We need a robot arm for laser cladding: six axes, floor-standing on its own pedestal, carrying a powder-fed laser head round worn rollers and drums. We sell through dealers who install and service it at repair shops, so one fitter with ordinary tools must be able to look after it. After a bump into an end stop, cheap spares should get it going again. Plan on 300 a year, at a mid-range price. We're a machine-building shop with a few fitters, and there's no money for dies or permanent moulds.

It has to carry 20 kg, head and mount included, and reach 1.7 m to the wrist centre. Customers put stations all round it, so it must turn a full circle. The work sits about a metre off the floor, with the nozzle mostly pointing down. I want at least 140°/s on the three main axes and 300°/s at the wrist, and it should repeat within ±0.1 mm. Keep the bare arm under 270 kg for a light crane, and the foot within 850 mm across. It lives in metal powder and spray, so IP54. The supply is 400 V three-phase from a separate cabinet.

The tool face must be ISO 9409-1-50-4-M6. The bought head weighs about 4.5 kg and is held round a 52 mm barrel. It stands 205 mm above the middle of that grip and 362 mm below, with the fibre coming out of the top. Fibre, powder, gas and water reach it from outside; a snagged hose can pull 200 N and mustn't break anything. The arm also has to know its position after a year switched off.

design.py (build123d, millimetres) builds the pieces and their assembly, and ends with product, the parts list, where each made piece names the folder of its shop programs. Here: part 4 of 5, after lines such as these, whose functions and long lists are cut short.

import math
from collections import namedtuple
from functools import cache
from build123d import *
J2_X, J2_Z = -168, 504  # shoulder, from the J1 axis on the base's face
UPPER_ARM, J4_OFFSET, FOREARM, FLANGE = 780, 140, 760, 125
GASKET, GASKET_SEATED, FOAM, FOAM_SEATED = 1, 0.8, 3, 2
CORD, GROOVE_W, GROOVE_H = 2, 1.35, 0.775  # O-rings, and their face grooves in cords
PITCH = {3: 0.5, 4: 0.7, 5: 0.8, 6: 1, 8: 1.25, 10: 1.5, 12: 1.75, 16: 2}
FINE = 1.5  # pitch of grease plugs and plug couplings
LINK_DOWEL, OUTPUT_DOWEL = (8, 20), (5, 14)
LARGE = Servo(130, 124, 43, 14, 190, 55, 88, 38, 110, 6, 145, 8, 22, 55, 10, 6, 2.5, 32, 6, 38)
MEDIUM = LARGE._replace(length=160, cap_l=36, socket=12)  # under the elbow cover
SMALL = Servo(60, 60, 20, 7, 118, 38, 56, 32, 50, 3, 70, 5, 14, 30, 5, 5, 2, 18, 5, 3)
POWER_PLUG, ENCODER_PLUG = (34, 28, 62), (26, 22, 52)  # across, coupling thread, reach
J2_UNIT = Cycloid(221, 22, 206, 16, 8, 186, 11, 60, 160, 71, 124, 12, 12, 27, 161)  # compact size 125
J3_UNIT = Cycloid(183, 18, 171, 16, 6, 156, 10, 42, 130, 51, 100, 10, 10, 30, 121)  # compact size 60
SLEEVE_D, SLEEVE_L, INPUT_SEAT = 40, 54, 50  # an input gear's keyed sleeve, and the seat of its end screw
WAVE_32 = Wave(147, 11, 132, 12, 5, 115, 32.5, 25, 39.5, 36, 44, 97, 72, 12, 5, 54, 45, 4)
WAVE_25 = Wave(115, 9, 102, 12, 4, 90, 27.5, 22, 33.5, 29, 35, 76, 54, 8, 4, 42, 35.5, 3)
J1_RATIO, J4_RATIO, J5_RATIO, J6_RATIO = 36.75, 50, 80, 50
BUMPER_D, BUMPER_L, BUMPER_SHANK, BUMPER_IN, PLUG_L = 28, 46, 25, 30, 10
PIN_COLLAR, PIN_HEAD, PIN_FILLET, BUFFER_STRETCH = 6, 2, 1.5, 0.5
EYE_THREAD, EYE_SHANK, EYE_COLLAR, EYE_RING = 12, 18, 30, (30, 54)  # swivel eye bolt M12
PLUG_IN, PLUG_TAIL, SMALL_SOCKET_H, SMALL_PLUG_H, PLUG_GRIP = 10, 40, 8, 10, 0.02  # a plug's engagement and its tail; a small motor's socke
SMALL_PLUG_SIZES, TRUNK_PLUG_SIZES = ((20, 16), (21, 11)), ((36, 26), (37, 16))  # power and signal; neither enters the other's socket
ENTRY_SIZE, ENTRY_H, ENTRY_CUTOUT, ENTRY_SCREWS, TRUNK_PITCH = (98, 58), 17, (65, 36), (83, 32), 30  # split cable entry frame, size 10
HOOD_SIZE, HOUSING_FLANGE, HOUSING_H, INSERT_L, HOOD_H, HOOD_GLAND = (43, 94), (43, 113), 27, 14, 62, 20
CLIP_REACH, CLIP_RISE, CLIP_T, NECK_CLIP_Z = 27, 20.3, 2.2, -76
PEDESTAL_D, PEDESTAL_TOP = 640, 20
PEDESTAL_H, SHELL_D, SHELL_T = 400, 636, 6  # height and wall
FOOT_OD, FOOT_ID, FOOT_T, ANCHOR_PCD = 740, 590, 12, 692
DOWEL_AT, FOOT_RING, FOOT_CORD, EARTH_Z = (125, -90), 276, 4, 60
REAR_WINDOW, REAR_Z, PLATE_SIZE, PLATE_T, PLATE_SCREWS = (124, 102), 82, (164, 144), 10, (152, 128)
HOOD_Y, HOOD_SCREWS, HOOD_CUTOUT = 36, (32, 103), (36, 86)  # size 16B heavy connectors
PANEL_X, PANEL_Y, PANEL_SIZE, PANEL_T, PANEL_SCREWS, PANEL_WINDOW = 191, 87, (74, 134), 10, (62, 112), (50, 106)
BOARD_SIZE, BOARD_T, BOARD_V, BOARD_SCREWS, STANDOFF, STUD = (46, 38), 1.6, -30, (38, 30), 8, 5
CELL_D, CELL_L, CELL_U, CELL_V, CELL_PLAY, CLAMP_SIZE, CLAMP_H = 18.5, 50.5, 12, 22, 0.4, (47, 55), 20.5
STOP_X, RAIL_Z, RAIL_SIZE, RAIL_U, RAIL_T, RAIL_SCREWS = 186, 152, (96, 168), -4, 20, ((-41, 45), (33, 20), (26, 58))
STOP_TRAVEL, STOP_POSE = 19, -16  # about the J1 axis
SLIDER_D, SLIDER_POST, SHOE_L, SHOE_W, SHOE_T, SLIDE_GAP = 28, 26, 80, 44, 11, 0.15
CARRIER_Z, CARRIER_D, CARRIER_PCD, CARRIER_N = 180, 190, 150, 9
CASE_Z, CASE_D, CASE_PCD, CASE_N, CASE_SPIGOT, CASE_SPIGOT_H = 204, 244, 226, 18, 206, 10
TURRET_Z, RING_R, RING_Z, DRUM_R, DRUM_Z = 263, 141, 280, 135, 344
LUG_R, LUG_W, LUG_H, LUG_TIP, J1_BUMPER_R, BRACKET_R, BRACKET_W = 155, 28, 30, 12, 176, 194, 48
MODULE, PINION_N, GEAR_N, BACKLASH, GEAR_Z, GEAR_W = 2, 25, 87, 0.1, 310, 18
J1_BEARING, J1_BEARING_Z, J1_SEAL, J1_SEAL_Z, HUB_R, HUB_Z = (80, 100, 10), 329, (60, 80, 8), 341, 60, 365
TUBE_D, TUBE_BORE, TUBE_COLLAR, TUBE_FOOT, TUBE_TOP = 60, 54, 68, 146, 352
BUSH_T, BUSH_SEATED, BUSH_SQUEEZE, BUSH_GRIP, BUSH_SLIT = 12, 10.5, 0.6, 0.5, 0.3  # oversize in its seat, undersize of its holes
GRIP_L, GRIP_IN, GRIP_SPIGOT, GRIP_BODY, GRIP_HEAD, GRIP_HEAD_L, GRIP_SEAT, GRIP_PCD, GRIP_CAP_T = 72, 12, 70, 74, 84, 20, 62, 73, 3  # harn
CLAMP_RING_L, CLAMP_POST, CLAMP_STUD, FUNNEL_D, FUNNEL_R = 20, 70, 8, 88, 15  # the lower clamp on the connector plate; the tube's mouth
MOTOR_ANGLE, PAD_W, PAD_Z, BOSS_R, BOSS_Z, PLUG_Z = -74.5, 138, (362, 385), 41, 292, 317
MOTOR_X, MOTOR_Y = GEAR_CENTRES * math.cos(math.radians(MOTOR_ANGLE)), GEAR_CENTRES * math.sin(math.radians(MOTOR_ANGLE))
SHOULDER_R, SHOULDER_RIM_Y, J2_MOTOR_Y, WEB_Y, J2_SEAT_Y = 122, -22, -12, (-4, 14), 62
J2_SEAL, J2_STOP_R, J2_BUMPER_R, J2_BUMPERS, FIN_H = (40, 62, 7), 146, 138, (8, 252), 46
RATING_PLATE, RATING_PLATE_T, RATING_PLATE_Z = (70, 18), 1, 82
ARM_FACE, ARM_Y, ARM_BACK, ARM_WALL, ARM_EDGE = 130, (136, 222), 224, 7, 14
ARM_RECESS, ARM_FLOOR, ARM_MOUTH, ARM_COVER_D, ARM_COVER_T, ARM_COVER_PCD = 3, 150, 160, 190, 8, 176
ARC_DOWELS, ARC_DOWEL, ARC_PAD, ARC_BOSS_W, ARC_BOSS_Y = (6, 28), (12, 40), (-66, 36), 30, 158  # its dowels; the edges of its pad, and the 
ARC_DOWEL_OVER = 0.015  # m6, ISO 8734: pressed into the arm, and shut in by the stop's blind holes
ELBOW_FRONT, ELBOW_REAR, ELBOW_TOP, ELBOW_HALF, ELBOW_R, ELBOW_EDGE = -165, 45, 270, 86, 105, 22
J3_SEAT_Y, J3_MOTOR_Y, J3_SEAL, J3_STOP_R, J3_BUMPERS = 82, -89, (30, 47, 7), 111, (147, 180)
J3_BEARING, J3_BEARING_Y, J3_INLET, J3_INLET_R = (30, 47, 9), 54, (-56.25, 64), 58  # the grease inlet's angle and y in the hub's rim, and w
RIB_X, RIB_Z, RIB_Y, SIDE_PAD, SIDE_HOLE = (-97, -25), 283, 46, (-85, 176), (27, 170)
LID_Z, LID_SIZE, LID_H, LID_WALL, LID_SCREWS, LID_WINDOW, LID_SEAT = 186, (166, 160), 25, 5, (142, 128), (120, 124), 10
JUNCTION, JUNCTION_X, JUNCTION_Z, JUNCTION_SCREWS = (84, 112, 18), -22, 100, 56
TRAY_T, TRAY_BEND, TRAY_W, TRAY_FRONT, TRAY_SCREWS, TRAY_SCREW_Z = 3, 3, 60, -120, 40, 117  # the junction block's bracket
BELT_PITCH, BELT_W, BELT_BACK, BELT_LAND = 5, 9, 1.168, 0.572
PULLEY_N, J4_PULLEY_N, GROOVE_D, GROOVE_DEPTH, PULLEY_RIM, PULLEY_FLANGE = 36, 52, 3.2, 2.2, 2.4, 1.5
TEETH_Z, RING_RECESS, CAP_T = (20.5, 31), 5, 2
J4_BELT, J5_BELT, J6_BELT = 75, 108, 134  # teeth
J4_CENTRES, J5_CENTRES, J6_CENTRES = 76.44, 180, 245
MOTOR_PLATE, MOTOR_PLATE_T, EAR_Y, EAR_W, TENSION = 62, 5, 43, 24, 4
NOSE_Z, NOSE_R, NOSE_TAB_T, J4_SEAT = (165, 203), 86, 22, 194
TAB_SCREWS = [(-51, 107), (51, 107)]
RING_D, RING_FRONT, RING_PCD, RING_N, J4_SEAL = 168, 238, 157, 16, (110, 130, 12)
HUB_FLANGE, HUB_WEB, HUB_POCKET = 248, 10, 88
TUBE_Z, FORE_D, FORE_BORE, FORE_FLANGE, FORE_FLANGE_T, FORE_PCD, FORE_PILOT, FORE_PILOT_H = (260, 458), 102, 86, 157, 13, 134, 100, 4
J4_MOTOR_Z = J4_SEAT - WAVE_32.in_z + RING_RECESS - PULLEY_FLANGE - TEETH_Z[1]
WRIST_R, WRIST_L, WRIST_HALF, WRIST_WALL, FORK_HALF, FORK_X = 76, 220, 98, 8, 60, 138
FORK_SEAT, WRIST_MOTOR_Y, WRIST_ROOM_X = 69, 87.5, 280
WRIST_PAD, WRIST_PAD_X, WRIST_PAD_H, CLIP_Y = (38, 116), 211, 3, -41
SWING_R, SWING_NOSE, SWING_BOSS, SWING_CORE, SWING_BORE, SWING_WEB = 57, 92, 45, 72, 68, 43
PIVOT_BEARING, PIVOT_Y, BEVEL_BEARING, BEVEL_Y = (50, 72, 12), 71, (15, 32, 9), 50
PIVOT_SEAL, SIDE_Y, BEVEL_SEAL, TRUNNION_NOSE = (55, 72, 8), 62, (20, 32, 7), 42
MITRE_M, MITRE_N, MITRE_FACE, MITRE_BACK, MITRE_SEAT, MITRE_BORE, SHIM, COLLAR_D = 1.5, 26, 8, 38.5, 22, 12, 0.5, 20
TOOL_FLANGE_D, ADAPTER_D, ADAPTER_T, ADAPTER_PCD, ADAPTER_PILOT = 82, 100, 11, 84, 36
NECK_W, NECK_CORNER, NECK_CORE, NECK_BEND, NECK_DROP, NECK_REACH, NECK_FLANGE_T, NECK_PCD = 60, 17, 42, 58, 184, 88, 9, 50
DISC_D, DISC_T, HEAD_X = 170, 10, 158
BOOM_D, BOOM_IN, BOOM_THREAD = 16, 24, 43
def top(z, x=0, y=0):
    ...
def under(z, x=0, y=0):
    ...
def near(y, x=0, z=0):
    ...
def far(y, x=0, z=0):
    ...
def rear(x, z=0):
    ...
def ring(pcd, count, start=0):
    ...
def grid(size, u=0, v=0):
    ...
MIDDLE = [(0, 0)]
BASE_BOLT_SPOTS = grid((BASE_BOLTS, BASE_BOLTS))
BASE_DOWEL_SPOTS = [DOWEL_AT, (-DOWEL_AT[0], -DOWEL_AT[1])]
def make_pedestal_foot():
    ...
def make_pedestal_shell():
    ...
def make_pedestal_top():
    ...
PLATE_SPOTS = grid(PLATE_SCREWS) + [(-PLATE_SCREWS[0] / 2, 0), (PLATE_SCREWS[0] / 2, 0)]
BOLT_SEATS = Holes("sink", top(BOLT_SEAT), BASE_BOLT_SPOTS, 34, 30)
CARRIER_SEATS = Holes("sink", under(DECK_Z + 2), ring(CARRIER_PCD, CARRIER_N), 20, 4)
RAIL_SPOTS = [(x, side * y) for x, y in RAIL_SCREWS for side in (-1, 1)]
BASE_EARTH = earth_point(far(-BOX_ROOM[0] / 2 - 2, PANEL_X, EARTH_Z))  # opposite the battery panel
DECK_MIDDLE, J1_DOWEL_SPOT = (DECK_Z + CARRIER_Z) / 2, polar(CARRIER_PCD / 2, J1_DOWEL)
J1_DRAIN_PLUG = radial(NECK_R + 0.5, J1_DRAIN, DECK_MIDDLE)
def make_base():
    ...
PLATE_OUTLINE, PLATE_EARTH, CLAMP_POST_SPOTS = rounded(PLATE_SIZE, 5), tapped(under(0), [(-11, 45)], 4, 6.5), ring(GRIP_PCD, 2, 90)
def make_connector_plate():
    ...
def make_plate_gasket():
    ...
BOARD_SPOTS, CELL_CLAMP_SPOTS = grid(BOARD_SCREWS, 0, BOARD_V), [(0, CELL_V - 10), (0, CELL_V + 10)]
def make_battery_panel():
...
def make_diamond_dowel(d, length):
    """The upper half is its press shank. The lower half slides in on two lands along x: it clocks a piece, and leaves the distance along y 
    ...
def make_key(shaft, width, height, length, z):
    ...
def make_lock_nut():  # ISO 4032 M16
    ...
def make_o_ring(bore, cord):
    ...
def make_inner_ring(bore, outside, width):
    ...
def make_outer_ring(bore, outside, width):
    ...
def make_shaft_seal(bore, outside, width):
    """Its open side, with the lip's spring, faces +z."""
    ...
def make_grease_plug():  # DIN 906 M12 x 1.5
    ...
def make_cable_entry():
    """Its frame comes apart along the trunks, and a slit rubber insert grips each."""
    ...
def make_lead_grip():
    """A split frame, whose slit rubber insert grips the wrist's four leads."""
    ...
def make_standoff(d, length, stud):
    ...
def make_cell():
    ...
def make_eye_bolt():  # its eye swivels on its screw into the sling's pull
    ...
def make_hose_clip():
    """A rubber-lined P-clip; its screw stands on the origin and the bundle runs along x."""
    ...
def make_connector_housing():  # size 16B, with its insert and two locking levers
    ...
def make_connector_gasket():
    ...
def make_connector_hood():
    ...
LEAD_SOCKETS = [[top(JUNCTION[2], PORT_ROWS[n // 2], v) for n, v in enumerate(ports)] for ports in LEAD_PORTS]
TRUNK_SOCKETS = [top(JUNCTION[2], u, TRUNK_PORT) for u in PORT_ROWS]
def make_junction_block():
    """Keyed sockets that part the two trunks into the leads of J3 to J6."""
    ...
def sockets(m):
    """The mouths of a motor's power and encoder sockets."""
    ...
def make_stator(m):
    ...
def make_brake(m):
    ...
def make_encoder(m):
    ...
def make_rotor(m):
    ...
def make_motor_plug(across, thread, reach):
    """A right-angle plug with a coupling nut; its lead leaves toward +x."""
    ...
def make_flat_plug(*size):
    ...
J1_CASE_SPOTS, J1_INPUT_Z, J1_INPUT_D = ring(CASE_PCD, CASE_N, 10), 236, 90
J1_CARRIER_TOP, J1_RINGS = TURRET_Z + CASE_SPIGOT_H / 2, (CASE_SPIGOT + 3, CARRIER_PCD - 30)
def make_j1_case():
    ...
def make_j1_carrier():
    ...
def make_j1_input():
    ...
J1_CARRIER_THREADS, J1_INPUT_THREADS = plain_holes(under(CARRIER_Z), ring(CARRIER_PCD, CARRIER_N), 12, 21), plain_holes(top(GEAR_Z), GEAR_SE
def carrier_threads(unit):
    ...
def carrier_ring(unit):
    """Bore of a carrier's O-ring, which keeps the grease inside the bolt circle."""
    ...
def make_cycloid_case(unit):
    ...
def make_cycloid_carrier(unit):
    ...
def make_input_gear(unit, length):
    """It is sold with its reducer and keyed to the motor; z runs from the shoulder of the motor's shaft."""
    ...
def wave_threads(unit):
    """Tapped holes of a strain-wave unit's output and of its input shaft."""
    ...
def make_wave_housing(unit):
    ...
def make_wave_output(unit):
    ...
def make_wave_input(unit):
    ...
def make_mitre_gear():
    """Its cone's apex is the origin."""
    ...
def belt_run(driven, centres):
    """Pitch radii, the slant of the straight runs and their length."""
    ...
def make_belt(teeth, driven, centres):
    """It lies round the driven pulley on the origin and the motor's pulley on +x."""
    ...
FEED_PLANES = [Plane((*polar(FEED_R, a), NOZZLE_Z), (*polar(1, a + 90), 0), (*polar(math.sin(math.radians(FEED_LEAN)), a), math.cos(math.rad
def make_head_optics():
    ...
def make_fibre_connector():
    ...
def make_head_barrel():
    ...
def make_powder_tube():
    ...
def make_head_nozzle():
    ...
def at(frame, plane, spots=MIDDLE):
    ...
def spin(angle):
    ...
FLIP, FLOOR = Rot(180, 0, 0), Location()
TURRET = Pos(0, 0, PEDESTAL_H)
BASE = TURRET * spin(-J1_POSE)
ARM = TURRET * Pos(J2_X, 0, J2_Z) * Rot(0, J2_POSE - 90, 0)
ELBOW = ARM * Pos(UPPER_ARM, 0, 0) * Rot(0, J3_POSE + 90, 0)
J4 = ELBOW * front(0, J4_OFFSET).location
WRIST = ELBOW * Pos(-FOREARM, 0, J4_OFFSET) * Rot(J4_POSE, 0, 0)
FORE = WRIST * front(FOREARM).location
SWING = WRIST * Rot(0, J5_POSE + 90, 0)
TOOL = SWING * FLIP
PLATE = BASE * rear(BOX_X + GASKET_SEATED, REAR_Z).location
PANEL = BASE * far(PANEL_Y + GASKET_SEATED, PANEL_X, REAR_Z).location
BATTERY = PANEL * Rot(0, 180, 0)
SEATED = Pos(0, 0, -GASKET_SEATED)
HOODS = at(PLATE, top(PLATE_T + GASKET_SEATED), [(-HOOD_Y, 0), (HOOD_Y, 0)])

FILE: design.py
RAIL = BASE * Pos(STOP_X, 0, RAIL_Z)
SLIDER_AT = BASE * spin(STOP_POSE) * Pos(STOP_X, 0, RAIL_Z + SLIDE_GAP)
FUNNEL = BASE * under(TUBE_FOOT + GRIP_IN).location
CLAMP_RING, COLLAR = PLATE * under(-CLAMP_POST).location, TURRET * Pos(0, 0, HUB_Z - GRIP_IN)
HARNESS_CAPS = CLAMP_RING * Pos(0, 0, CLAMP_RING_L), COLLAR * Pos(0, 0, GRIP_L)
BUSHES = [cap * Pos(0, 0, -BUSH_SEATED) for cap in HARNESS_CAPS]
J1_GEAR = TURRET * spin(MOTOR_ANGLE)
J1_MOTOR = TURRET * Pos(MOTOR_X, MOTOR_Y, PAD_Z[1])
J1_PINION = J1_MOTOR * spin(MOTOR_ANGLE) * under(-LARGE.shoulder).location
J2_MOTOR = TURRET * near(J2_MOTOR_Y, J2_X, J2_Z).location * spin(-90)
J2_CASE, J2_CARRIER = TURRET * far(J2_SEAT_Y, J2_X, J2_Z).location, ARM * far(J2_SEAT_Y).location
J3_MOTOR, J3_CASE, J3_CARRIER = ELBOW * LOBE.location, ELBOW * far(J3_SEAT_Y).location, ARM * far(J3_SEAT_Y, UPPER_ARM).location
J2_INPUT, J3_INPUT = (motor * under(-LARGE.shoulder).location for motor in (J2_MOTOR, J3_MOTOR))
LARGE_MOTORS, COVER = (J1_MOTOR, J2_MOTOR, J3_MOTOR), J3_MOTOR * Pos(0, 0, FOAM_SEATED)
ARM_COVERS = [ARM * far(ARM_BACK, x).location for x, _ in ARM_UNITS]
ELBOW_STOP = ARM * near(ARM_FACE, UPPER_ARM).location
BUMPER_AT, SHOULDER_PINS, ELBOW_PINS = TURRET * under(TURRET_Z, -J1_BUMPER_R).location, at(J2_CASE, top(0), J2_BUMPER_SPOTS), at(J3_CASE, top(0), J3_BUMPER_SPOTS)
GREASE_PLUGS = [frame * plane.location for frame, planes in (  # each gear room has a plug at both ends, so that fresh grease drives the old out
    (TURRET, [*J1_PLUGS, J2_PLUG]), (ARM, ARM_PLUGS), (ELBOW, [J3_PLUG]), (SWING, SWING_PLUGS), (BASE, [J1_DRAIN_PLUG])) for plane in planes]
ENTRIES = [cover * ARM_ENTRY.location for cover in ARM_COVERS] + at(ELBOW, ENTRY_PAD)
LID = ELBOW * rear(ELBOW_REAR + GASKET_SEATED, LID_Z).location
JUNCTION_AT, LEAD_GRIP_AT = ELBOW * Pos(JUNCTION_X, 0, JUNCTION_Z), ELBOW * rear(TRAY_FRONT, J4_OFFSET).location
BOOM = ELBOW * Pos(*RIB_SPOTS[1], RIB_Z)
NOSE, J4_UNIT, RING, HUB = J4 * Pos(0, 0, NOSE_Z[0]), J4 * Pos(0, 0, J4_SEAT), J4 * Pos(0, 0, NOSE_Z[1]), FORE * Pos(0, 0, J4_OUT)
FORE_TUBE = FORE * Pos(0, 0, sum(TUBE_Z) / 2)
J5_UNIT, J5_OUTPUT = (frame * near(FORK_SEAT + WAVE_25.flange).location for frame in (WRIST, SWING))
J6_UNIT, SIDE, PIVOT = TOOL * Pos(0, 0, SWING_NOSE), WRIST * near(0).location, SWING * near(0).location
BEVEL, STUB = PIVOT * spin(270), TOOL * spin(90 + 180 / MITRE_N)  # a tooth of one mitre gear meets a gap of the other
OVALS = [WRIST * plane(s * (WRIST_HALF + GASKET_SEATED)).location for plane, s, *_ in WRIST_SIDES]
FLANGE_AT, ADAPTER_AT, NECK = TOOL * Pos(0, 0, FLANGE - FLANGE_T), TOOL * Pos(0, 0, FLANGE), SWING * Pos(0, 0, -FLANGE - ADAPTER_T)
DISC = NECK * NECK_END.location
CLIPS = WRIST * Pos(WRIST_PAD_X, CLIP_Y, WRIST_R + WRIST_PAD_H), NECK * NECK_CLIP.plane.location
SADDLE, HEAD = DISC * Pos(0, 0, DISC_T), NECK * Pos(-HEAD_X, 0, -NECK_DROP)
CAP = SADDLE * Pos(0, 0, SADDLE_T)
EYE_BOLTS = [Pos(x, y, PEDESTAL_H + 15.7) * spin(angle) * Rot(101.4, 0, 0) for x, y, angle in ((-96, -252, -80), (-52, -236, 170), (-35, 200, 180), (35, 200, 180))]

# the belt drives of J4, J5 and J6: the origin lies on the driven axis, level with the motor's flange, and the motor on +x
DRIVES = ELBOW * Plane((-J4_MOTOR_Z, 0, J4_OFFSET), (0, 0, 1), (-1, 0, 0)).location, WRIST * far(WRIST_MOTOR_Y).location, WRIST * near(-WRIST_MOTOR_Y).location
BELTS = (J4_BELT, J4_PULLEY_N, J4_CENTRES), (J5_BELT, PULLEY_N, J5_CENTRES), (J6_BELT, PULLEY_N, J6_CENTRES)
MOTOR_PLATES = [drive * Pos(centres, 0, 0) for drive, (_, _, centres) in zip(DRIVES, BELTS)]
SMALL_MOTORS = [plate * FLIP * spin(90) for plate in MOTOR_PLATES]
RUNS = [belt_run(driven, centres) for _, driven, centres in BELTS]
DRIVEN = [drive * spin(90 - math.degrees(slant)) for drive, (_, _, slant, _) in zip(DRIVES[:2], RUNS)]
KEYED = [plate * spin(90 - math.degrees(slant - run / r2)) for plate, (_, r2, slant, run) in zip(MOTOR_PLATES, RUNS)] + [BEVEL * Pos(0, 0, WRIST_MOTOR_Y)]
RING_PULLEYS = [driven * Pos(0, 0, TEETH_Z[0] - PULLEY_FLANGE) for driven in DRIVEN]
J4_PULLEY_AT, J5_PULLEY_AT = DRIVEN[0] * under(TEETH_Z[1] + PULLEY_FLANGE).location, RING_PULLEYS[1]
J4_INPUT, J5_INPUT = (pulley * under(RING_RECESS - unit.in_z).location for pulley, unit in ((J4_PULLEY_AT, WAVE_32), (J5_PULLEY_AT, WAVE_25)))

# the plugs of J1, J2 and J3, each turned about its socket toward its lead
POWER_PLUGS = [motor * sockets(m)[0].location * spin(turn) for motor, m, turn in zip(LARGE_MOTORS, (LARGE, LARGE, MEDIUM), (90, 90, 0))]
ENCODER_PLUGS = [motor * sockets(m)[1].location * spin(turn) for motor, m, turn in zip(LARGE_MOTORS, (LARGE, LARGE, MEDIUM), (35, 70, 22))]
SMALL_PLUGS = [[motor * sockets(SMALL)[k].location for motor in SMALL_MOTORS] + [JUNCTION_AT * mouth.location for mouth in LEAD_SOCKETS[k]] for k in (0, 1)]  # power, encoder
TRUNK_PLUGS = [JUNCTION_AT * mouth.location for mouth in TRUNK_SOCKETS]
ORing = namedtuple("ORing", "bore faces cord", defaults=(CORD,))  # the faces whose grooves it lies in
O_RINGS = {
    "Foot O-ring": (FOOT_RING, at(BASE, under(0)), FOOT_CORD),
    "J1 case O-ring": (J1_RINGS[0], at(TURRET, top(TURRET_Z))),
    "J1 carrier O-ring": (J1_RINGS[1], at(BASE, under(CARRIER_Z))),
    "J2 case O-ring": (J2_UNIT.spigot + 3, [J2_CASE * FLIP]),
    "J2 carrier O-ring": (carrier_ring(J2_UNIT), at(J2_CARRIER, top(J2_UNIT.out_h))),
    "J3 case O-ring": (J3_UNIT.spigot + 3, [J3_CASE * FLIP]),
    "J3 carrier O-ring": (carrier_ring(J3_UNIT), at(J3_CARRIER, top(J3_UNIT.out_h))),
    "Motor O-ring": (LARGE.pilot + 3, [motor * FLIP for motor in LARGE_MOTORS]),
}


def on_all(frames, plane, spots=MIDDLE):
    return [place for frame in frames for place in at(frame, plane, spots)]


ORANGE, BLACKENED, ZINC = "#f4701e paint", "blackened steel", "zinc steel"
WASHERS = {  # bore, outside, thickness, places
    "Base washer": (17, 30, 3, at(BASE, BOLT_SEATS.plane, BASE_BOLT_SPOTS)),
    "Earth washer": (4.3, 8, 0.8, [place for frame, holes in ((PLATE, PLATE_EARTH), (BASE, BASE_EARTH[1]), (ARM, ARM_EARTH[1]), (ELBOW, ELBOW_EARTH)) for place in at(frame, holes.plane, holes.spots)]),
    "Output washer": (4.3, 9, 0.8, at(SWING, near(SWING_WEB), OUT_25_SPOTS)),
    "Post seal": (5.7, 9, 1, at(PLATE, top(PLATE_T), CLAMP_POST_SPOTS)),
    "Cover seal": (6.7, 10, 1, at(COVER, COVER_SEATS.plane, POST_SPOTS)),
    "Input gear seal": (6.7, 10, 1, on_all((J2_INPUT, J3_INPUT), top(INPUT_SEAT))),  # keeps the grease in a gear's bore from its keyway
    "Plate washer": (6.4, 12, 1.6, at(MOTOR_PLATES[0], under(0), EAR_SPOTS) + on_all(MOTOR_PLATES[1:], top(MOTOR_PLATE_T), EAR_SPOTS)),
    "Mitre washer": (4.3, 15, 1.25, on_all((BEVEL, STUB), under(MITRE_SEAT))),
    "Mitre shim": (MITRE_BORE + 0.1, 18, SHIM, on_all((BEVEL, STUB), top(MITRE_BACK))),
}


def clocking(frame, z, spot, flip=False):
    """Place of a diamond dowel whose y points away from the frame's axis; flipped, its head stands up."""
    return frame * Pos(*spot, z) * spin(math.degrees(math.atan2(spot[1], spot[0])) - 90) * Rot(Y=180 * flip)


DOWELS = {  # diameter, length, places of their middles
    "Base dowel": (10, 24, at(BASE, top(0), BASE_DOWEL_SPOTS)),
    "Carrier dowel": (*LINK_DOWEL, [clocking(BASE, CARRIER_Z, J1_DOWEL_SPOT, True), *[clocking(frame, unit.out_h, *carrier_dowel(unit), True) for frame, unit in ((J2_CARRIER, J2_UNIT), (J3_CARRIER, J3_UNIT))]]),
    "Stop dowel": (*ARC_DOWEL, at(ELBOW_STOP, top(0), ARC_DOWEL_SPOTS)),
    "Nose dowel": (6, 20, at(NOSE, top(0), NOSE_DOWEL_SPOTS[:1])),
    "Nose diamond dowel": (6, 20, [clocking(NOSE, 0, NOSE_DOWEL_SPOTS[1], True)]),
    "Output dowel": (*OUTPUT_DOWEL, [clocking(HUB, 0, *OUT_32_DOWEL), *[clocking(frame, WAVE_25.out_z, *OUT_25_DOWEL) for frame in (J5_OUTPUT, J6_UNIT)]]),
    "Tube dowel": (*LINK_DOWEL, [clocking(FORE, z, FORE_DOWEL_SPOT, flip) for z, flip in zip(TUBE_Z, (True, False))]),
    "Flange dowel": (6, 12, [clocking(ADAPTER_AT, 0, *ISO_DOWEL, True)]),
    "Neck dowel": (6, 16, at(ADAPTER_AT, top(ADAPTER_T), NECK_DOWEL_SPOTS)),
    "Mount dowel": (6, 28, at(DISC, top(DISC_T / 2), MOUNT_DOWEL_SPOTS)),
}
DIAMOND_DOWELS = {"Carrier dowel": 6.7, "Nose diamond dowel": 3.8, "Output dowel": 1.8, "Tube dowel": 6.7, "Flange dowel": 2.3}  # grams


def on_washers(name):
    return [place * Pos(0, 0, WASHERS[name][2]) for place in WASHERS[name][3]]


Screws = namedtuple("Screws", "d length places finish button", defaults=(BLACKENED, False))
SCREWS = {  # the earth screws lock by their serrated washers; all others are set with medium threadlocker, which also seals the few threads that go right through
    "Base bolt": Screws(16, 50, on_washers("Base washer"), ORANGE),
    "J1 carrier screw": Screws(12, 35, at(BASE, CARRIER_SEATS.plane, CARRIER_SEATS.spots)),
    "J1 case screw": Screws(8, 75, at(TURRET, under(CASE_Z), J1_CASE_SPOTS), ORANGE),
    "Centre gear screw": Screws(6, 20, at(J1_GEAR * Pos(0, 0, GEAR_Z), GEAR_SEATS.plane, GEAR_SEATS.spots)),
    "Pinion screw": Screws(6, 30, at(J1_PINION, top(PINION_L - PINION_SEAT + PINION_WASHER[-1][1]))),
    "Connector plate screw": Screws(5, 16, at(PLATE, top(PLATE_T), PLATE_SPOTS), ZINC),
    "Connector screw": Screws(4, 10, on_all(HOODS, top(4), grid(HOOD_SCREWS)), ZINC),
    "Earth screw": Screws(4, 6, on_washers("Earth washer"), ZINC),
    "Panel screw": Screws(5, 16, at(PANEL, top(PANEL_T), grid(PANEL_SCREWS)), ZINC),
    "Board screw": Screws(3, 6, at(BATTERY, top(STANDOFF + BOARD_T), BOARD_SPOTS), ZINC),
    "Cell clamp screw": Screws(3, 25, at(BATTERY, top(CLAMP_H), CELL_CLAMP_SPOTS), ZINC),
    "Rail screw": Screws(8, 20, at(RAIL, RAIL_SEATS.plane, RAIL_SPOTS)),
    "Harness cap screw": Screws(4, 12, on_all(HARNESS_CAPS, top(GRIP_CAP_T), GRIP_SPOTS)),
    "Post screw": Screws(5, 20, on_washers("Post seal"), ZINC),
    "Motor screw": Screws(8, 25, on_all(LARGE_MOTORS, top(LARGE.flange), LARGE_SPOTS), ZINC),
    "Input gear screw": Screws(6, 20, on_washers("Input gear seal")),
    "J2 case screw": Screws(J2_UNIT.screw, 35, at(J2_CASE, top(J2_UNIT.flange), ring(J2_UNIT.pcd, J2_UNIT.n))),
    "J2 carrier screw": Screws(12, 35, at(ARM, ARM_SEATS[0].plane, ARM_SEATS[0].spots)),
    "J3 carrier screw": Screws(10, 35, at(ARM, ARM_SEATS[1].plane, ARM_SEATS[1].spots)),
    "J3 case screw": Screws(J3_UNIT.screw, 30, at(J3_CASE, top(J3_UNIT.flange), ring(J3_UNIT.pcd, J3_UNIT.n))),
    "Elbow stop screw": Screws(10, 40, at(ELBOW_STOP, ARC_SEATS.plane, ARC_SPOTS)),

    "Arm cover screw": Screws(5, 16, on_all(ARM_COVERS, top(ARM_COVER_T), ARM_COVER_SPOTS), ORANGE),
    "Entry screw": Screws(5, 25, on_all(ENTRIES, top(ENTRY_H), ENTRY_SPOTS), ZINC),
    "Elbow cover screw": Screws(6, 20, on_washers("Cover seal")),
    "Lid screw": Screws(5, 20, at(LID, LID_SEATS.plane, LID_SEATS.spots), ORANGE),
    "Junction screw": Screws(4, 10, at(ELBOW, TRAY_HOLES[0].plane, JUNCTION_SPOTS), ZINC),
    "Bracket screw": Screws(4, 16, at(ELBOW, TRAY_SEATS.plane, TRAY_SPOTS), ZINC),
    "Lead grip screw": Screws(4, 25, at(LEAD_GRIP_AT, top(ENTRY_H), LEAD_GRIP_SPOTS), ZINC),
    "Tab screw": Screws(5, 30, at(NOSE, TAB_HOLES.plane, TAB_SCREWS), ORANGE),
    "J4 housing screw": Screws(5, 20, at(J4_UNIT, top(WAVE_32.flange), ring(WAVE_32.pcd, WAVE_32.n))),
    "J4 pulley screw": Screws(4, 12, at(J4_PULLEY_AT, J4_PULLEY_HOLES.plane, J4_PULLEY_HOLES.spots)),
    "Long ring screw": Screws(6, 90, at(RING, SEAL_RING_HOLES.plane, LONG_SPOTS), ORANGE),
    "Short ring screw": Screws(6, 45, at(RING, SEAL_RING_HOLES.plane, SHORT_SPOTS), ORANGE),
    "Hub screw": Screws(5, 16, at(HUB, HUB_SCREW_HOLES.plane, HUB_SCREW_HOLES.spots)),
    "Liner screw": Screws(4, 12, at(HUB * Pos(0, 0, HUB_WEB), LINER_HOLES.plane, LINER_SPOTS)),
    "Tube screw": Screws(8, 25, at(FORE_TUBE, top(-FORE_BACK), FORE_SPOTS) + at(FORE_TUBE, under(FORE_BACK), FORE_SPOTS), ORANGE),
    "Small motor screw": Screws(5, 12, on_all(SMALL_MOTORS, top(SMALL.flange), SMALL_SPOTS)),
    "Pulley cap screw": Screws(5, 12, on_all(KEYED, top(TEETH_Z[1] + CAP_T)), button=True),
    "J4 plate screw": Screws(6, 50, on_washers("Plate washer")[:2]),
    "Wrist plate screw": Screws(6, 16, on_washers("Plate washer")[2:]),
    "J5 housing screw": Screws(4, 16, at(J5_UNIT, under(0), ring(WAVE_25.pcd, WAVE_25.n))),
    "J5 output screw": Screws(4, 20, on_washers("Output washer")),
    "J5 pulley screw": Screws(3, 12, at(J5_PULLEY_AT, J5_PULLEY_HOLES.plane, J5_PULLEY_HOLES.spots)),
    "Side piece screw": Screws(4, 16, at(SIDE, SIDE_PIECE_HOLES.plane, SIDE_PIECE_HOLES.spots)),
    "Trunnion screw": Screws(4, 16, at(PIVOT, TRUNNION_HOLES.plane, TRUNNION_SPOTS)),
    "Mitre screw": Screws(4, 10, on_washers("Mitre washer")),
    "Stub screw": Screws(3, 12, at(STUB, STUB_HOLES.plane, STUB_HOLES.spots)),
    "J6 housing screw": Screws(4, 16, at(J6_UNIT, top(WAVE_25.flange), ring(WAVE_25.pcd, WAVE_25.n)), ORANGE),
    "Oval cover screw": Screws(5, 16, on_all(OVALS, OVAL_SEATS.plane, OVAL_SPOTS), ORANGE),
    "Clip screw": Screws(6, 10, on_all(CLIPS, top(CLIP_T)), ZINC),
    "Flange screw": Screws(4, 12, at(FLANGE_AT, FLANGE_SEATS.plane, OUT_25_SPOTS)),
    "Adapter screw": Screws(6, 12, at(ADAPTER_AT, ADAPTER_SEATS.plane, ISO_SPOTS)),
    "Gooseneck screw": Screws(6, 20, at(NECK, under(-NECK_FLANGE_T), NECK_SPOTS)),
    "Disc screw": Screws(6, 16, at(DISC, DISC_SEATS.plane, NECK_END_SPOTS)),
    "Saddle screw": Screws(6, 20, at(SADDLE, SADDLE_SEATS.plane, SADDLE_SPOTS)),
    "Head cap screw": Screws(6, 25, at(CAP, CAP_SEATS.plane, CAP_SPOTS)),
}


def copies(piece, places):
    return [place * piece for place in places]


def screws(name):
    return copies(make_screw(SCREWS[name].d, SCREWS[name].length, SCREWS[name].button), SCREWS[name].places)


def washers(name):
    return copies(make_washer(*WASHERS[name][:3]), WASHERS[name][3])


def dowels(name):
    d, length, places = DOWELS[name]
    return copies((make_diamond_dowel if name in DIAMOND_DOWELS else make_dowel)(d + (ARC_DOWEL_OVER if name == "Stop dowel" else 0), length), on_all(places, top(-length / 2)))


def o_rings(name):
    bore, faces, cord = ORing(*O_RINGS[name])
    return copies(make_o_ring(bore, cord), on_all(faces, top(cord * (0.5 - GROOVE_H))))


if __name__ == "__main__":
    assembly = Compound(children=[
        FLOOR * make_pedestal_foot(),  # Pedestal foot-1
        Pos(0, 0, FOOT_T) * make_pedestal_shell(),  # Pedestal shell-1
        BASE * Pos(0, 0, -PEDESTAL_TOP) * make_pedestal_top(),  # Pedestal top-1
        *copies(make_eye_bolt(), EYE_BOLTS),  # Lifting eye
        BASE * make_base(),  # Base-1
        BASE * Pos(0, 0, CARRIER_Z) * make_cable_tube(),  # Cable tube-1
        FUNNEL * make_cable_funnel(),  # Cable funnel-1
        COLLAR * make_harness_collar(),  # Harness collar-1
        CLAMP_RING * make_harness_ring(),  # Harness ring-1
        *copies(make_standoff(5, CLAMP_POST, CLAMP_STUD), at(CLAMP_RING, under(0), CLAMP_POST_SPOTS)),  # Clamp post
        *copies(make_cable_bush(), BUSHES),  # Cable bush
        *copies(make_harness_cap(), HARNESS_CAPS),  # Harness cap
        PLATE * SEATED * make_plate_gasket(),  # Plate gasket-1
        PLATE * make_connector_plate(),  # Connector plate-1
        *copies(make_connector_gasket(), [hood * SEATED for hood in HOODS]),  # Connector gasket
        *copies(make_connector_housing(), HOODS),  # Connector housing
        *copies(make_connector_hood(), on_all(HOODS, top(HOUSING_H))),  # Connector hood
        PANEL * SEATED * make_panel_gasket(),  # Panel gasket-1
        PANEL * make_battery_panel(),  # Battery panel-1
        *copies(make_standoff(3, STANDOFF, STUD), at(BATTERY, top(0), BOARD_SPOTS)),  # Standoff
        BATTERY * Pos(0, BOARD_V, STANDOFF) * make_battery_board(),  # Battery board-1
        *copies(make_cell(), at(BATTERY, near(CELL_V, 0, CELL_D / 2), [(-CELL_U, 0), (CELL_U, 0)])),  # Cell
        BATTERY * Pos(0, CELL_V, 0) * make_cell_clamp(),  # Cell clamp-1
        RAIL * make_stop_rail(),  # Stop rail-1
        SLIDER_AT * make_stop_slider(),  # Stop slider-1
        SLIDER_AT * Pos(0, 0, SLIDER_NECK) * make_stop_block(),  # Stop block-1
        BASE * make_j1_carrier(),  # J1 reducer carrier-1
        TURRET * make_j1_case(),  # J1 reducer case-1
        J1_GEAR * make_j1_input(),  # J1 reducer input-1
        J1_GEAR * Pos(0, 0, GEAR_Z) * make_centre_gear(),  # Centre gear-1
        TURRET * Pos(0, 0, J1_BEARING_Z) * make_inner_ring(*J1_BEARING),  # J1 bearing inner ring-1
        TURRET * Pos(0, 0, J1_BEARING_Z) * make_outer_ring(*J1_BEARING),  # J1 bearing outer ring-1
        TURRET * under(J1_SEAL_Z + J1_SEAL[2]).location * make_shaft_seal(*J1_SEAL),  # J1 seal-1
        TURRET * make_turret(),  # Turret-1
        TURRET * near(WEB_Y[0], J2_X, J2_Z + RATING_PLATE_Z).location * make_rating_plate(),  # Rating plate-1
        *copies(make_stator(LARGE), LARGE_MOTORS[:2]),  # Large stator
        *copies(make_brake(LARGE), LARGE_MOTORS[:2]),  # Large brake
        *copies(make_encoder(LARGE), LARGE_MOTORS[:2]),  # Large encoder
        *copies(make_rotor(LARGE), [J1_MOTOR * spin(MOTOR_ANGLE), J2_MOTOR]),  # Large rotor
        J1_PINION * make_pinion(),  # Pinion-1
        J1_PINION * Pos(0, 0, PINION_L - PINION_SEAT) * make_pinion_washer(),  # Pinion washer-1
        J2_CASE * Pos(0, 0, WEB_Y[1] - 1 - J2_SEAL[2] - J2_SEAT_Y) * make_shaft_seal(*J2_SEAL),  # J2 seal-1
        J2_CASE * make_cycloid_case(J2_UNIT),  # J2 reducer case-1
        J2_CARRIER * make_cycloid_carrier(J2_UNIT),  # J2 reducer carrier-1
        J2_INPUT * make_input_gear(J2_UNIT, ARM_FACE - 2 * LARGE.shoulder - J2_MOTOR_Y),  # J2 reducer input-1
        ARM * make_upper_arm(),  # Upper arm-1
        *copies(make_arm_cover(), ARM_COVERS),  # Arm cover
        ELBOW_STOP * make_elbow_stop(),  # Elbow stop-1
        BUMPER_AT * make_bumper(),  # Bumper-1
        BUMPER_AT * Pos(0, 0, PIN_COLLAR) * make_turret_buffer(),  # Turret buffer-1
        *copies(make_shoulder_pin(), SHOULDER_PINS),  # Shoulder pin
        *copies(make_shoulder_buffer(), on_all(SHOULDER_PINS, top(PIN_COLLAR))),  # Shoulder buffer
        *copies(make_elbow_pin(), ELBOW_PINS),  # Elbow pin
        *copies(make_elbow_buffer(), on_all(ELBOW_PINS, top(PIN_COLLAR))),  # Elbow buffer
        *copies(make_grease_plug(), GREASE_PLUGS),  # Grease plug
        *copies(make_cable_entry(), ENTRIES),  # Cable entry
        J3_CARRIER * make_cycloid_carrier(J3_UNIT),  # J3 reducer carrier-1
        J3_CASE * make_cycloid_case(J3_UNIT),  # J3 reducer case-1
        J3_INPUT * make_input_gear(J3_UNIT, ARM_FACE - 2 * LARGE.shoulder - J3_MOTOR_Y),  # J3 reducer input-1
        J3_CASE * Pos(0, 0, -J3_UNIT.spigot_h - 1 - J3_SEAL[2]) * make_shaft_seal(*J3_SEAL),  # J3 seal-1
        ELBOW * far(J3_BEARING_Y).location * make_outer_ring(*J3_BEARING),  # J3 bearing outer ring-1
        ELBOW * far(J3_BEARING_Y).location * make_inner_ring(*J3_BEARING),  # J3 bearing inner ring-1
        ELBOW * make_elbow_housing(),  # Elbow housing-1
        J3_MOTOR * make_stator(MEDIUM),  # Medium stator-1
        J3_MOTOR * make_brake(MEDIUM),  # Medium brake-1
        J3_MOTOR * make_encoder(MEDIUM),  # Medium encoder-1
        J3_MOTOR * make_rotor(MEDIUM),  # Medium rotor-1
        *copies(make_motor_plug(*POWER_PLUG), POWER_PLUGS),  # Power plug
        *copies(make_motor_plug(*ENCODER_PLUG), ENCODER_PLUGS),  # Encoder plug
        *copies(make_cover_post(), at(J3_MOTOR, top(0), POST_SPOTS)),  # Cover post
        J3_MOTOR * make_cover_gasket(),  # Cover gasket-1
        COVER * make_elbow_cover(),  # Elbow cover-1
        LID * SEATED * make_lid_gasket(),  # Lid gasket-1
        LID * make_elbow_lid(),  # Elbow lid-1
        ELBOW * make_junction_bracket(),  # Junction bracket-1
        JUNCTION_AT * make_junction_block(),  # Junction block-1
        LEAD_GRIP_AT * make_lead_grip(),  # Lead grip-1
        BOOM * make_hose_boom(),  # Hose boom-1
        BOOM * make_lock_nut(),  # Boom nut-1
        NOSE * make_j4_nose(),  # J4 nose-1
        J4_UNIT * make_wave_housing(WAVE_32),  # J4 reducer housing-1
        FORE * Pos(0, 0, J4_SEAT) * make_wave_output(WAVE_32),  # J4 reducer output-1
        J4_INPUT * make_wave_input(WAVE_32),  # J4 reducer input-1
        J4_PULLEY_AT * make_j4_pulley(),  # J4 pulley-1
        *copies(make_plate_spacer(), at(MOTOR_PLATES[0], top(MOTOR_PLATE_T), EAR_SPOTS)),  # Plate spacer
        *copies(make_motor_plate(), MOTOR_PLATES),  # Motor plate
        *copies(make_stator(SMALL), SMALL_MOTORS),  # Small stator
        *copies(make_brake(SMALL), SMALL_MOTORS),  # Small brake
        *copies(make_encoder(SMALL), SMALL_MOTORS),  # Small encoder
        *copies(make_rotor(SMALL), [keyed * FLIP for keyed in KEYED[:3]]),  # Small rotor
        *copies(make_flat_plug(*SMALL_PLUG_SIZES[0]), SMALL_PLUGS[0]),  # Small plug
        *copies(make_flat_plug(*SMALL_PLUG_SIZES[1]), SMALL_PLUGS[1]),  # Small encoder plug
        TRUNK_PLUGS[0] * make_flat_plug(*TRUNK_PLUG_SIZES[0]),  # Power trunk plug-1
        TRUNK_PLUGS[1] * make_flat_plug(*TRUNK_PLUG_SIZES[1]),  # Signal trunk plug-1
        *copies(make_keyed_pulley(), on_all(KEYED, top(SMALL.shoulder))),  # Keyed pulley
        *copies(make_pulley_cap(), on_all(KEYED, top(TEETH_Z[1]))),  # Pulley cap
        DRIVES[0] * Pos(0, 0, sum(TEETH_Z) / 2) * make_belt(*BELTS[0]),  # J4 belt-1
        DRIVES[1] * Pos(0, 0, sum(TEETH_Z) / 2) * make_belt(*BELTS[1]),  # J5 belt-1
        DRIVES[2] * Pos(0, 0, sum(TEETH_Z) / 2) * make_belt(*BELTS[2]),  # J6 belt-1
        RING * make_seal_ring(),  # Seal ring-1
        RING * under(RING_T).location * make_shaft_seal(*J4_SEAL),  # J4 seal-1
        HUB * make_j4_hub(),  # J4 hub-1
        HUB * Pos(0, 0, HUB_WEB) * make_cable_liner(),  # Cable liner-1
        FORE_TUBE * make_forearm_tube(),  # Forearm tube-1
        FORE_TUBE * Pos(0, 0, FORE_BUSH_Z) * make_forearm_bush(),  # Forearm bush-1
        WRIST * make_wrist_body(),  # Wrist body-1
        *copies(make_oval_gasket(), [cover * SEATED for cover in OVALS]),  # Oval gasket
        *copies(make_oval_cover(), OVALS),  # Oval cover
        *copies(make_hose_clip(), CLIPS),  # Hose clip
        J5_UNIT * make_wave_housing(WAVE_25),  # J5 reducer housing-1
        J5_OUTPUT * make_wave_output(WAVE_25),  # J5 reducer output-1
        J5_INPUT * make_wave_input(WAVE_25),  # J5 reducer input-1
        J5_PULLEY_AT * make_j5_pulley(),  # J5 pulley-1
        SIDE * make_side_piece(),  # Side piece-1
        SIDE * Pos(0, 0, PIVOT_Y) * make_outer_ring(*PIVOT_BEARING),  # Pivot bearing outer ring-1
        PIVOT * Pos(0, 0, PIVOT_Y) * make_inner_ring(*PIVOT_BEARING),  # Pivot bearing inner ring-1
        SIDE * under(SIDE_Y + PIVOT_SEAL[2]).location * make_shaft_seal(*PIVOT_SEAL),  # Pivot seal-1
        SWING * make_swinging_housing(),  # Swinging housing-1
        PIVOT * make_trunnion(),  # Trunnion-1
        PIVOT * under(TRUNNION_NOSE + BEVEL_SEAL[2]).location * make_shaft_seal(*BEVEL_SEAL),  # Bevel seal-1
        *copies(make_outer_ring(*BEVEL_BEARING), [PIVOT * Pos(0, 0, y) for y in (BEVEL_Y, OUTER_BEVEL_Y)]),  # Bevel bearing outer ring
        *copies(make_inner_ring(*BEVEL_BEARING), [BEVEL * Pos(0, 0, y) for y in (BEVEL_Y, OUTER_BEVEL_Y)]),  # Bevel bearing inner ring
        BEVEL * make_bevel_shaft(),  # Bevel shaft-1
        BEVEL * Pos(0, 0, INNER_BEVEL_END) * make_bevel_spacer(),  # Bevel spacer-1
        BEVEL * make_key(*PULLEY_KEYSEAT),  # Pulley key-1
        *copies(make_key(*MITRE_KEYSEAT), (BEVEL, STUB)),  # Mitre key
        *copies(make_mitre_gear(), (BEVEL, STUB)),  # Mitre gear
        STUB * make_bevel_stub(),  # Bevel stub-1
        J6_UNIT * make_wave_housing(WAVE_25),  # J6 reducer housing-1
        J6_UNIT * make_wave_output(WAVE_25),  # J6 reducer output-1
        STUB * Pos(0, 0, SWING_NOSE) * make_wave_input(WAVE_25),  # J6 reducer input-1
        FLANGE_AT * make_tool_flange(),  # Tool flange-1
        ADAPTER_AT * make_tool_adapter(),  # Tool adapter-1
        NECK * make_gooseneck(),  # Gooseneck-1
        DISC * make_disc_mount(),  # Disc mount-1
        SADDLE * make_head_saddle(),  # Head saddle-1
        CAP * make_head_cap(),  # Head cap-1
        HEAD * make_head_optics(),  # Head optics-1
        HEAD * make_fibre_connector(),  # Fibre connector-1
        HEAD * make_head_barrel(),  # Head barrel-1
        HEAD * make_head_nozzle(),  # Head nozzle-1

        *copies(make_powder_tube(), [HEAD * plane.location for plane in FEED_PLANES]),  # Powder tube
        *o_rings("Foot O-ring"),  # Foot O-ring
        *o_rings("J1 case O-ring"),  # J1 case O-ring
        *o_rings("J1 carrier O-ring"),  # J1 carrier O-ring
        *o_rings("J2 case O-ring"),  # J2 case O-ring
        *o_rings("J2 carrier O-ring"),  # J2 carrier O-ring
        *o_rings("J3 case O-ring"),  # J3 case O-ring
        *o_rings("J3 carrier O-ring"),  # J3 carrier O-ring
        *o_rings("Motor O-ring"),  # Motor O-ring
        *dowels("Base dowel"),  # Base dowel
        *dowels("Carrier dowel"),  # Carrier dowel
        *dowels("Stop dowel"),  # Stop dowel
        *dowels("Nose dowel"),  # Nose dowel
        *dowels("Nose diamond dowel"),  # Nose diamond dowel
        *dowels("Output dowel"),  # Output dowel
        *dowels("Tube dowel"),  # Tube dowel
        *dowels("Flange dowel"),  # Flange dowel
        *dowels("Neck dowel"),  # Neck dowel
        *dowels("Mount dowel"),  # Mount dowel
        *washers("Base washer"),  # Base washer
        *washers("Earth washer"),  # Earth washer
        *washers("Output washer"),  # Output washer
        *washers("Post seal"),  # Post seal
        *washers("Cover seal"),  # Cover seal
        *washers("Input gear seal"),  # Input gear seal
        *washers("Plate washer"),  # Plate washer
        *washers("Mitre washer"),  # Mitre washer
        *washers("Mitre shim"),  # Mitre shim
        *screws("Base bolt"),  # Base bolt
        *screws("J1 carrier screw"),  # J1 carrier screw
        *screws("J1 case screw"),  # J1 case screw
        *screws("Centre gear screw"),  # Centre gear screw
        *screws("Pinion screw"),  # Pinion screw
        *screws("Connector plate screw"),  # Connector plate screw
        *screws("Connector screw"),  # Connector screw
        *screws("Earth screw"),  # Earth screw
        *screws("Panel screw"),  # Panel screw
        *screws("Board screw"),  # Board screw
        *screws("Cell clamp screw"),  # Cell clamp screw
        *screws("Rail screw"),  # Rail screw
        *screws("Harness cap screw"),  # Harness cap screw
        *screws("Post screw"),  # Post screw
        *screws("Motor screw"),  # Motor screw
        *screws("Input gear screw"),  # Input gear screw
        *screws("J2 case screw"),  # J2 case screw
        *screws("J2 carrier screw"),  # J2 carrier screw
        *screws("J3 carrier screw"),  # J3 carrier screw
        *screws("J3 case screw"),  # J3 case screw
        *screws("Elbow stop screw"),  # Elbow stop screw
        *screws("Arm cover screw"),  # Arm cover screw
        *screws("Entry screw"),  # Entry screw
        *screws("Elbow cover screw"),  # Elbow cover screw
        *screws("Lid screw"),  # Lid screw
        *screws("Junction screw"),  # Junction screw
        *screws("Bracket screw"),  # Bracket screw
        *screws("Lead grip screw"),  # Lead grip screw
        *screws("Tab screw"),  # Tab screw
        *screws("J4 housing screw"),  # J4 housing screw
        *screws("J4 pulley screw"),  # J4 pulley screw
        *screws("Long ring screw"),  # Long ring screw
        *screws("Short ring screw"),  # Short ring screw
        *screws("Hub screw"),  # Hub screw
        *screws("Liner screw"),  # Liner screw
        *screws("Tube screw"),  # Tube screw
        *screws("Small motor screw"),  # Small motor screw
        *screws("Pulley cap screw"),  # Pulley cap screw
        *screws("J4 plate screw"),  # J4 plate screw
        *screws("Wrist plate screw"),  # Wrist plate screw
        *screws("J5 housing screw"),  # J5 housing screw
        *screws("J5 output screw"),  # J5 output screw
        *screws("J5 pulley screw"),  # J5 pulley screw
        *screws("Side piece screw"),  # Side piece screw
        *screws("Trunnion screw"),  # Trunnion screw
        *screws("Mitre screw"),  # Mitre screw
        *screws("Stub screw"),  # Stub screw
        *screws("J6 housing screw"),  # J6 housing screw
        *screws("Oval cover screw"),  # Oval cover screw
        *screws("Clip screw"),  # Clip screw
        *screws("Flange screw"),  # Flange screw
        *screws("Adapter screw"),  # Adapter screw
        *screws("Gooseneck screw"),  # Gooseneck screw
        *screws("Disc screw"),  # Disc screw
        *screws("Saddle screw"),  # Saddle screw
        *screws("Head cap screw"),  # Head cap screw
    ])

    # ============================================================ the product
    def named(name, *numbers):
        return [f"{name}-{n}" for n in numbers]

    def every(*names):
        """All copies of these fasteners, and the one copy of other pieces."""
        counts = {**{n: len(s.places) for n, s in SCREWS.items()}, **{n: len(sizes[-1]) for n, sizes in (WASHERS | DOWELS).items()}}
        return [copy for name in names for copy in named(name, *range(1, counts.get(name, 1) + 1))]

    def point(frame, *xyz):
        return [round(v, 3) for v in (frame * Pos(*xyz)).position]

    def heading(frame, *xyz):
        return [round(v, 6) for v in ((frame * Pos(*xyz)).position - frame.position).normalized()]

    def made(name, material, finish, **more):
        return {name: {"folder": name.lower().replace(" ", "_"), "material": material, "finish": finish, **more}}

    def bought(name, what, material, finish, grams, *threads, **more):
        return {name: {"bought": what, "material": material, "finish": finish, "grams": grams, **({"threads": sum(threads, [])} if threads else {}), **more}}

    def thread(plane, d, length, male=False, pitch=0, spots=MIDDLE):
        """Threads that run down from the plane."""
        return [{"male": male, "d": d, "pitch": pitch or PITCH[d], "from": point(plane.location, u, v, 0), "to": point(plane.location, u, v, -length)} for u, v in spots]

    def threads(holes):
        return thread(holes.plane, holes.d, holes.depth, spots=holes.spots)

    def servo(size, m, what, grams):
        coupling = [[thread(mouth, plug[1], PLUG_IN, True, FINE)] * (m is not SMALL) for mouth, plug in zip(sockets(m), (POWER_PLUG, ENCODER_PLUG))]
        what = f"AC servo motor {what}, 400 V, 3000 rpm rated, 5000 at most, with shaft seal, 24 V brake and 17-bit absolute encoder"
        return {**bought(f"{size} stator", what, "aluminium", "#1d2026 paint", round(0.6 * grams), *coupling[0]),
                **bought(f"{size} brake", what, "steel", "#1d2026 paint", round(0.14 * grams)),
                **bought(f"{size} encoder", what, "aluminium", "#24262b paint", round(0.04 * grams), *coupling[1]),
                **bought(f"{size} rotor", what, "steel", "bright steel", round(0.22 * grams), thread(under(-m.shaft_l), m.end, 3 * m.end))}

    def cycloid(joint, unit, torque, grams):
        what = f"cycloidal reducer {unit.ratio} to 1, {torque} N m, with main bearings and input gear"
        return {**bought(f"{joint} reducer case", what, "alloy steel", ORANGE, grams[0]),
                **bought(f"{joint} reducer carrier", what, "alloy steel", "grey steel", grams[1], threads(carrier_threads(unit))),
                **bought(f"{joint} reducer input", what, "alloy steel", "bright steel", grams[2])}

    def wave(joint, unit, what, finish, grams):
        what = f"strain wave reducer with hollow shaft and crossed roller bearing, size {what}"
        return {**bought(f"{joint} reducer housing", what, "alloy steel", finish, grams[0]),
                **bought(f"{joint} reducer output", what, "bearing steel", "bright steel", grams[1], threads(wave_threads(unit)[0])),
                **bought(f"{joint} reducer input", what, "alloy steel", "bright steel", grams[2], threads(wave_threads(unit)[1]))}

    def bearing(name, number, sizes, grams):
        what = "sealed ball bearing {} C3, {} x {} x {}".format(number, *sizes)
        return {**bought(f"{name} inner ring", what, "bearing steel", "bright steel", round(0.35 * grams)), **bought(f"{name} outer ring", what, "bearing steel", "bright steel", round(0.65 * grams))}

    def shaft_seal(name, sizes, grams, compound="nbr"):
        return bought(name, "rotary shaft seal {} x {} x {}, type A, {}".format(*sizes, compound), "rubber", "black rubber", grams)

    IRON, CAST, ALLOY, MILD, C45, GEAR_STEEL = "ductile iron", "aluminium A356", "aluminium 6061-T6", "mild steel S235", "steel C45", "case-hardening steel 16MnCr5"
    BLUE, BLACK, ACETAL, NITRILE, TOUGH_STEEL = "#1f4fa8 paint", "#1c1d21 paint", "acetal (POM)", "rubber NBR", "alloy steel 42CrMo4"
    J1_REDUCER = f"hollow cycloidal reducer {J1_RATIO} to 1, 980 N m, with main bearings for a tilting moment of 2450 N m"
    CONNECTOR, CLADDING_HEAD = "heavy-duty connector 16B, keyed, bulkhead housing and hood, a clip-in module for each lead, 400 V 16 A or signal", "laser cladding head 4 kW with four-jet powder nozzle, water-cooled"
    PIECES = {
        **made("Pedestal foot", MILD, BLUE), **made("Pedestal shell", MILD, BLUE), **made("Pedestal top", MILD, "#46557a paint"),
        **made("Base", IRON, ORANGE), **made("Cable tube", C45, "bright steel"), **made("Cable bush", NITRILE, "black rubber"),
        **made("Harness collar", ALLOY, BLACK), **made("Harness ring", ALLOY, "aluminium"), **made("Cable funnel", ALLOY, "dark grey aluminium"),
        **made("Harness cap", "stainless steel 304", "stainless steel"), **made("Rating plate", "stainless steel 304", "stainless steel"),
        **made("Plate gasket", NITRILE, "black rubber"), **made("Connector plate", MILD, ORANGE),
        **made("Panel gasket", NITRILE, "black rubber"), **made("Battery panel", ALLOY, ORANGE), **made("Battery board", "FR4", "green"), **made("Cell clamp", "PA12", "white plastic"),
        **made("Stop rail", TOUGH_STEEL, ORANGE), **made("Stop slider", TOUGH_STEEL, BLACKENED), **made("Stop block", ACETAL, "#f3e2bd plastic"),
        **made("Centre gear", GEAR_STEEL, "bright steel"), **made("Pinion", GEAR_STEEL, "bright steel"), **made("Pinion washer", C45, "bright steel"),
        **made("Turret", IRON, ORANGE), **made("Upper arm", IRON, ORANGE), **made("Arm cover", "aluminium 5052-H32", ORANGE),
        **made("Bumper", TOUGH_STEEL, BLACKENED), **made("Shoulder pin", TOUGH_STEEL, BLACKENED), **made("Elbow pin", TOUGH_STEEL, BLACKENED), **made("Elbow stop", C45, BLACKENED),
        **made("Turret buffer", "TPU", "black rubber"), **made("Shoulder buffer", "TPU", "black rubber"), **made("Elbow buffer", "TPU", "black rubber"), **made("Junction bracket", MILD, ZINC),
        **made("Elbow housing", CAST, ORANGE, threads=threads(BOOM_THREADS) + thread(LOBE, 8, 14, spots=POST_SPOTS)), **made("Elbow cover", CAST, ORANGE), **made("Elbow lid", CAST, ORANGE),
        **made("Cover gasket", "foam", "#e8772e rubber"), **made("Lid gasket", NITRILE, "black rubber"), **made("Forearm bush", NITRILE, "black rubber"),
        **made("Cover post", "free-cutting steel 11SMnPb30", ZINC, threads=thread(top(-POST_RELIEF), 8, POST_THREAD - POST_RELIEF, True)),
        **made("Hose boom", TOUGH_STEEL, "#f1eee6 paint", threads=thread(top(BOOM_THREAD - BOOM_IN), BOOM_D, BOOM_THREAD, True)),
        **made("J4 nose", ALLOY, ORANGE), **made("Seal ring", ALLOY, ORANGE), **made("J4 hub", ALLOY, ORANGE), **made("Cable liner", ACETAL, "white plastic"),
        **made("J4 pulley", ALLOY, "aluminium"), **made("J5 pulley", ALLOY, "aluminium"), **made("Keyed pulley", ALLOY, "aluminium"), **made("Pulley cap", "stainless steel 304", "stainless steel"),
        **made("Motor plate", MILD, BLACKENED), **made("Plate spacer", ALLOY, "aluminium"),
        **made("Forearm tube", CAST, ORANGE), **made("Wrist body", CAST, ORANGE), **made("Oval cover", CAST, ORANGE), **made("Oval gasket", NITRILE, "#e8772e rubber"),
        **made("Side piece", ALLOY, "aluminium"), **made("Swinging housing", CAST, ORANGE), **made("Trunnion", C45, BLACKENED),
        **made("Bevel shaft", C45, "bright steel"), **made("Bevel spacer", C45, "bright steel"), **made("Bevel stub", C45, "bright steel"),
        **made("Tool flange", C45, BLACKENED), **made("Tool adapter", ALLOY, BLACK), **made("Gooseneck", CAST, BLACK),
        **made("Disc mount", ALLOY, "#6b5d52 paint"), **made("Head saddle", ALLOY, BLACK), **made("Head cap", ALLOY, BLACK),
        **servo("Large", LARGE, "130 mm, 3 kW, 9.55 N m", 13000), **servo("Medium", MEDIUM, "130 mm, 1.5 kW, 4.77 N m", 9000), **servo("Small", SMALL, "60 mm, 400 W, 1.27 N m", 1700),
        **bought("Power plug", "right-angle circular plug, keyed, 6 poles, 400 V 30 A", "aluminium", BLACK, 110, thread(under(-PLUG_IN), POWER_PLUG[1], PLUG_IN, pitch=FINE)),
        **bought("Encoder plug", "right-angle circular plug, keyed, 10 poles, shielded", "aluminium", BLACK, 55, thread(under(-PLUG_IN), ENCODER_PLUG[1], PLUG_IN, pitch=FINE)),
        **bought("Small plug", "servo motor plug, keyed, 6 poles, 400 V 15 A", "PBT", "black plastic", 8), **bought("Small encoder plug", "encoder plug, keyed, 7 poles, shielded", "PBT", "grey plastic", 6),
        **bought("Power trunk plug", "harness plug, keyed, 21 poles, 400 V 16 A", "PBT", "black plastic", 25), **bought("Signal trunk plug", "harness plug, keyed, 26 poles, shielded", "PBT", "grey plastic", 15),
        **bought("J1 reducer case", J1_REDUCER, "alloy steel", ORANGE, 7400),
        **bought("J1 reducer carrier", J1_REDUCER, "alloy steel", "dark grey steel", 10800, threads(J1_CARRIER_THREADS)),
        **bought("J1 reducer input", J1_REDUCER, "alloy steel", "bright steel", 1300, threads(J1_INPUT_THREADS)),
        **cycloid("J2", J2_UNIT, 1225, (5200, 8000, 700)), **cycloid("J3", J3_UNIT, 600, (3300, 4700, 900)),
        **wave("J4", WAVE_32, f"32, {J4_RATIO} to 1, 76 N m, tilting moment 580 N m", "grey steel", (3060, 900, 400)),
        **wave("J5", WAVE_25, f"25, {J5_RATIO} to 1, 63 N m", "grey steel", (1430, 420, 190)),
        **wave("J6", WAVE_25, f"25, {J6_RATIO} to 1, 39 N m", ORANGE, (1430, 420, 190)),
        **bearing("J1 bearing", 6816, J1_BEARING, 150), **bearing("J3 bearing", 6906, J3_BEARING, 50), **bearing("Pivot bearing", 6910, PIVOT_BEARING, 130), **bearing("Bevel bearing", 6002, BEVEL_BEARING, 30),
        **shaft_seal("J1 seal", J1_SEAL, 40), **shaft_seal("J2 seal", J2_SEAL, 27, "fkm"), **shaft_seal("J3 seal", J3_SEAL, 16), **shaft_seal("J4 seal", J4_SEAL, 95),
        **shaft_seal("Pivot seal", PIVOT_SEAL, 30), **shaft_seal("Bevel seal", BEVEL_SEAL, 8, "fkm"),
        **{f"J{4 + k} belt": {"bought": f"timing belt round-tooth 5 mm, {BELT_W} wide, endless, {BELT_PITCH * teeth} long, {teeth} teeth", "material": "rubber", "finish": "black rubber",
                              "grams": round(0.15 * teeth), "flexible": True} for k, (teeth, *_) in enumerate(BELTS)},
        **bought("Mitre gear", f"mitre gear module {MITRE_M}, {MITRE_N} teeth, hardened, bore {MITRE_BORE} with keyway", "alloy steel", "bright steel", 110),
        **bought("Mitre key", "round-ended feather key 4 x 4 x 12, C45", C45, "bright steel", 1.4),
        **bought("Pulley key", "round-ended feather key 5 x 5 x 16, C45", C45, "bright steel", 3),
        **bought("Grease plug", "taper screw plug DIN906 M12x1.5, steel, hexagon socket 6", MILD, ORANGE, 7, thread(top(0), 12, PLUG_L, True, FINE)),
        **bought("Cable entry", "split cable entry frame size 10 with gasket and slit grommets for 14 and 10 mm, IP54", "PA6", "black plastic", 75),
        **bought("Connector housing", CONNECTOR, "aluminium", "#e59a2c paint", 260), **bought("Connector hood", CONNECTOR, "aluminium", "#a9adb0 paint", 330),
        **bought("Connector gasket", "flange gasket for a size 16B bulkhead housing, nbr, 1 mm", "rubber", "black rubber", 2),
        **bought("Junction block", "harness connector block, ten keyed sockets and an earth terminal, 400 V 16 A, two M4 brass inserts", "PA6", "black plastic", 240, thread(under(0), 4, 10, spots=JUNCTION_SPOTS)),
        **bought("Lead grip", "split cable clamp frame with a slit grommet for 4 x 6 mm, strain relief to EN 62444", "PA6", "black plastic", 30),
        **bought("Cell", "lithium thionyl chloride cell ER18505, 3.6 V 4 Ah, with lead and plug", "steel", "#6a3fa0 plastic", 30),
        **bought("Standoff", f"male-female hexagon standoff M3 x {STANDOFF} + {STUD}, 5.5 across flats, brass", "brass", "brass", 1.6, thread(top(0), 3, STUD, True), thread(top(STANDOFF), 3, 6)),
        **bought("Clamp post", f"male-female hexagon standoff M5 x {CLAMP_POST} + {CLAMP_STUD}, 8 across flats, steel, zinc-plated", "steel", ZINC, 30, thread(top(0), 5, CLAMP_STUD, True), thread(top(CLAMP_POST), 5, 10)),
        **bought("Lifting eye", f"swivel eye bolt M{EYE_THREAD} x {EYE_SHANK}, 750 kg in any direction, forged alloy steel, zinc-plated", "alloy steel", ZINC, 160),
        **bought("Hose clip", "rubber-lined hose clip 32 mm with long legs, M6", ZINC, ZINC, 23),
        **bought("Head optics", CLADDING_HEAD, "aluminium", BLACK, 1900), **bought("Fibre connector", CLADDING_HEAD, "stainless steel", "#efeccf plastic", 350),
        **bought("Head barrel", CLADDING_HEAD, "brass", "#a88a4e brass", 1300), **bought("Head nozzle", CLADDING_HEAD, "copper", "copper", 650), **bought("Powder tube", CLADDING_HEAD, "stainless steel", "stainless steel", 45),
        **{name: {"bought": f"ISO2338 {d}x{length}"} for name, (d, length, _) in DOWELS.items() if name not in ("Stop dowel", *DIAMOND_DOWELS)}, "Boom nut": {"bought": "ISO4032 M16"},
        **{name: bought(name, "diamond dowel pin {} x {}, steel, hardened and ground, shank p6, head f7".format(*DOWELS[name]), "hardened steel, 60 HRC", "ground steel", grams)[name] for name, grams in DIAMOND_DOWELS.items()},
        **bought("Stop dowel", "hardened dowel pin {} m6 x {}, steel, ISO 8734".format(*ARC_DOWEL), "hardened steel, 60 HRC", "ground steel", 35.5),
        "Base washer": {"bought": "ISO7089 M16", "finish": ORANGE}, "Output washer": {"bought": "ISO7089 M4"}, "Plate washer": {"bought": "ISO7089 M6"},
        **bought("Earth washer", "serrated lock washer DIN 6798 A, 4.3 x 8, spring steel", "steel", ZINC, 0.15),
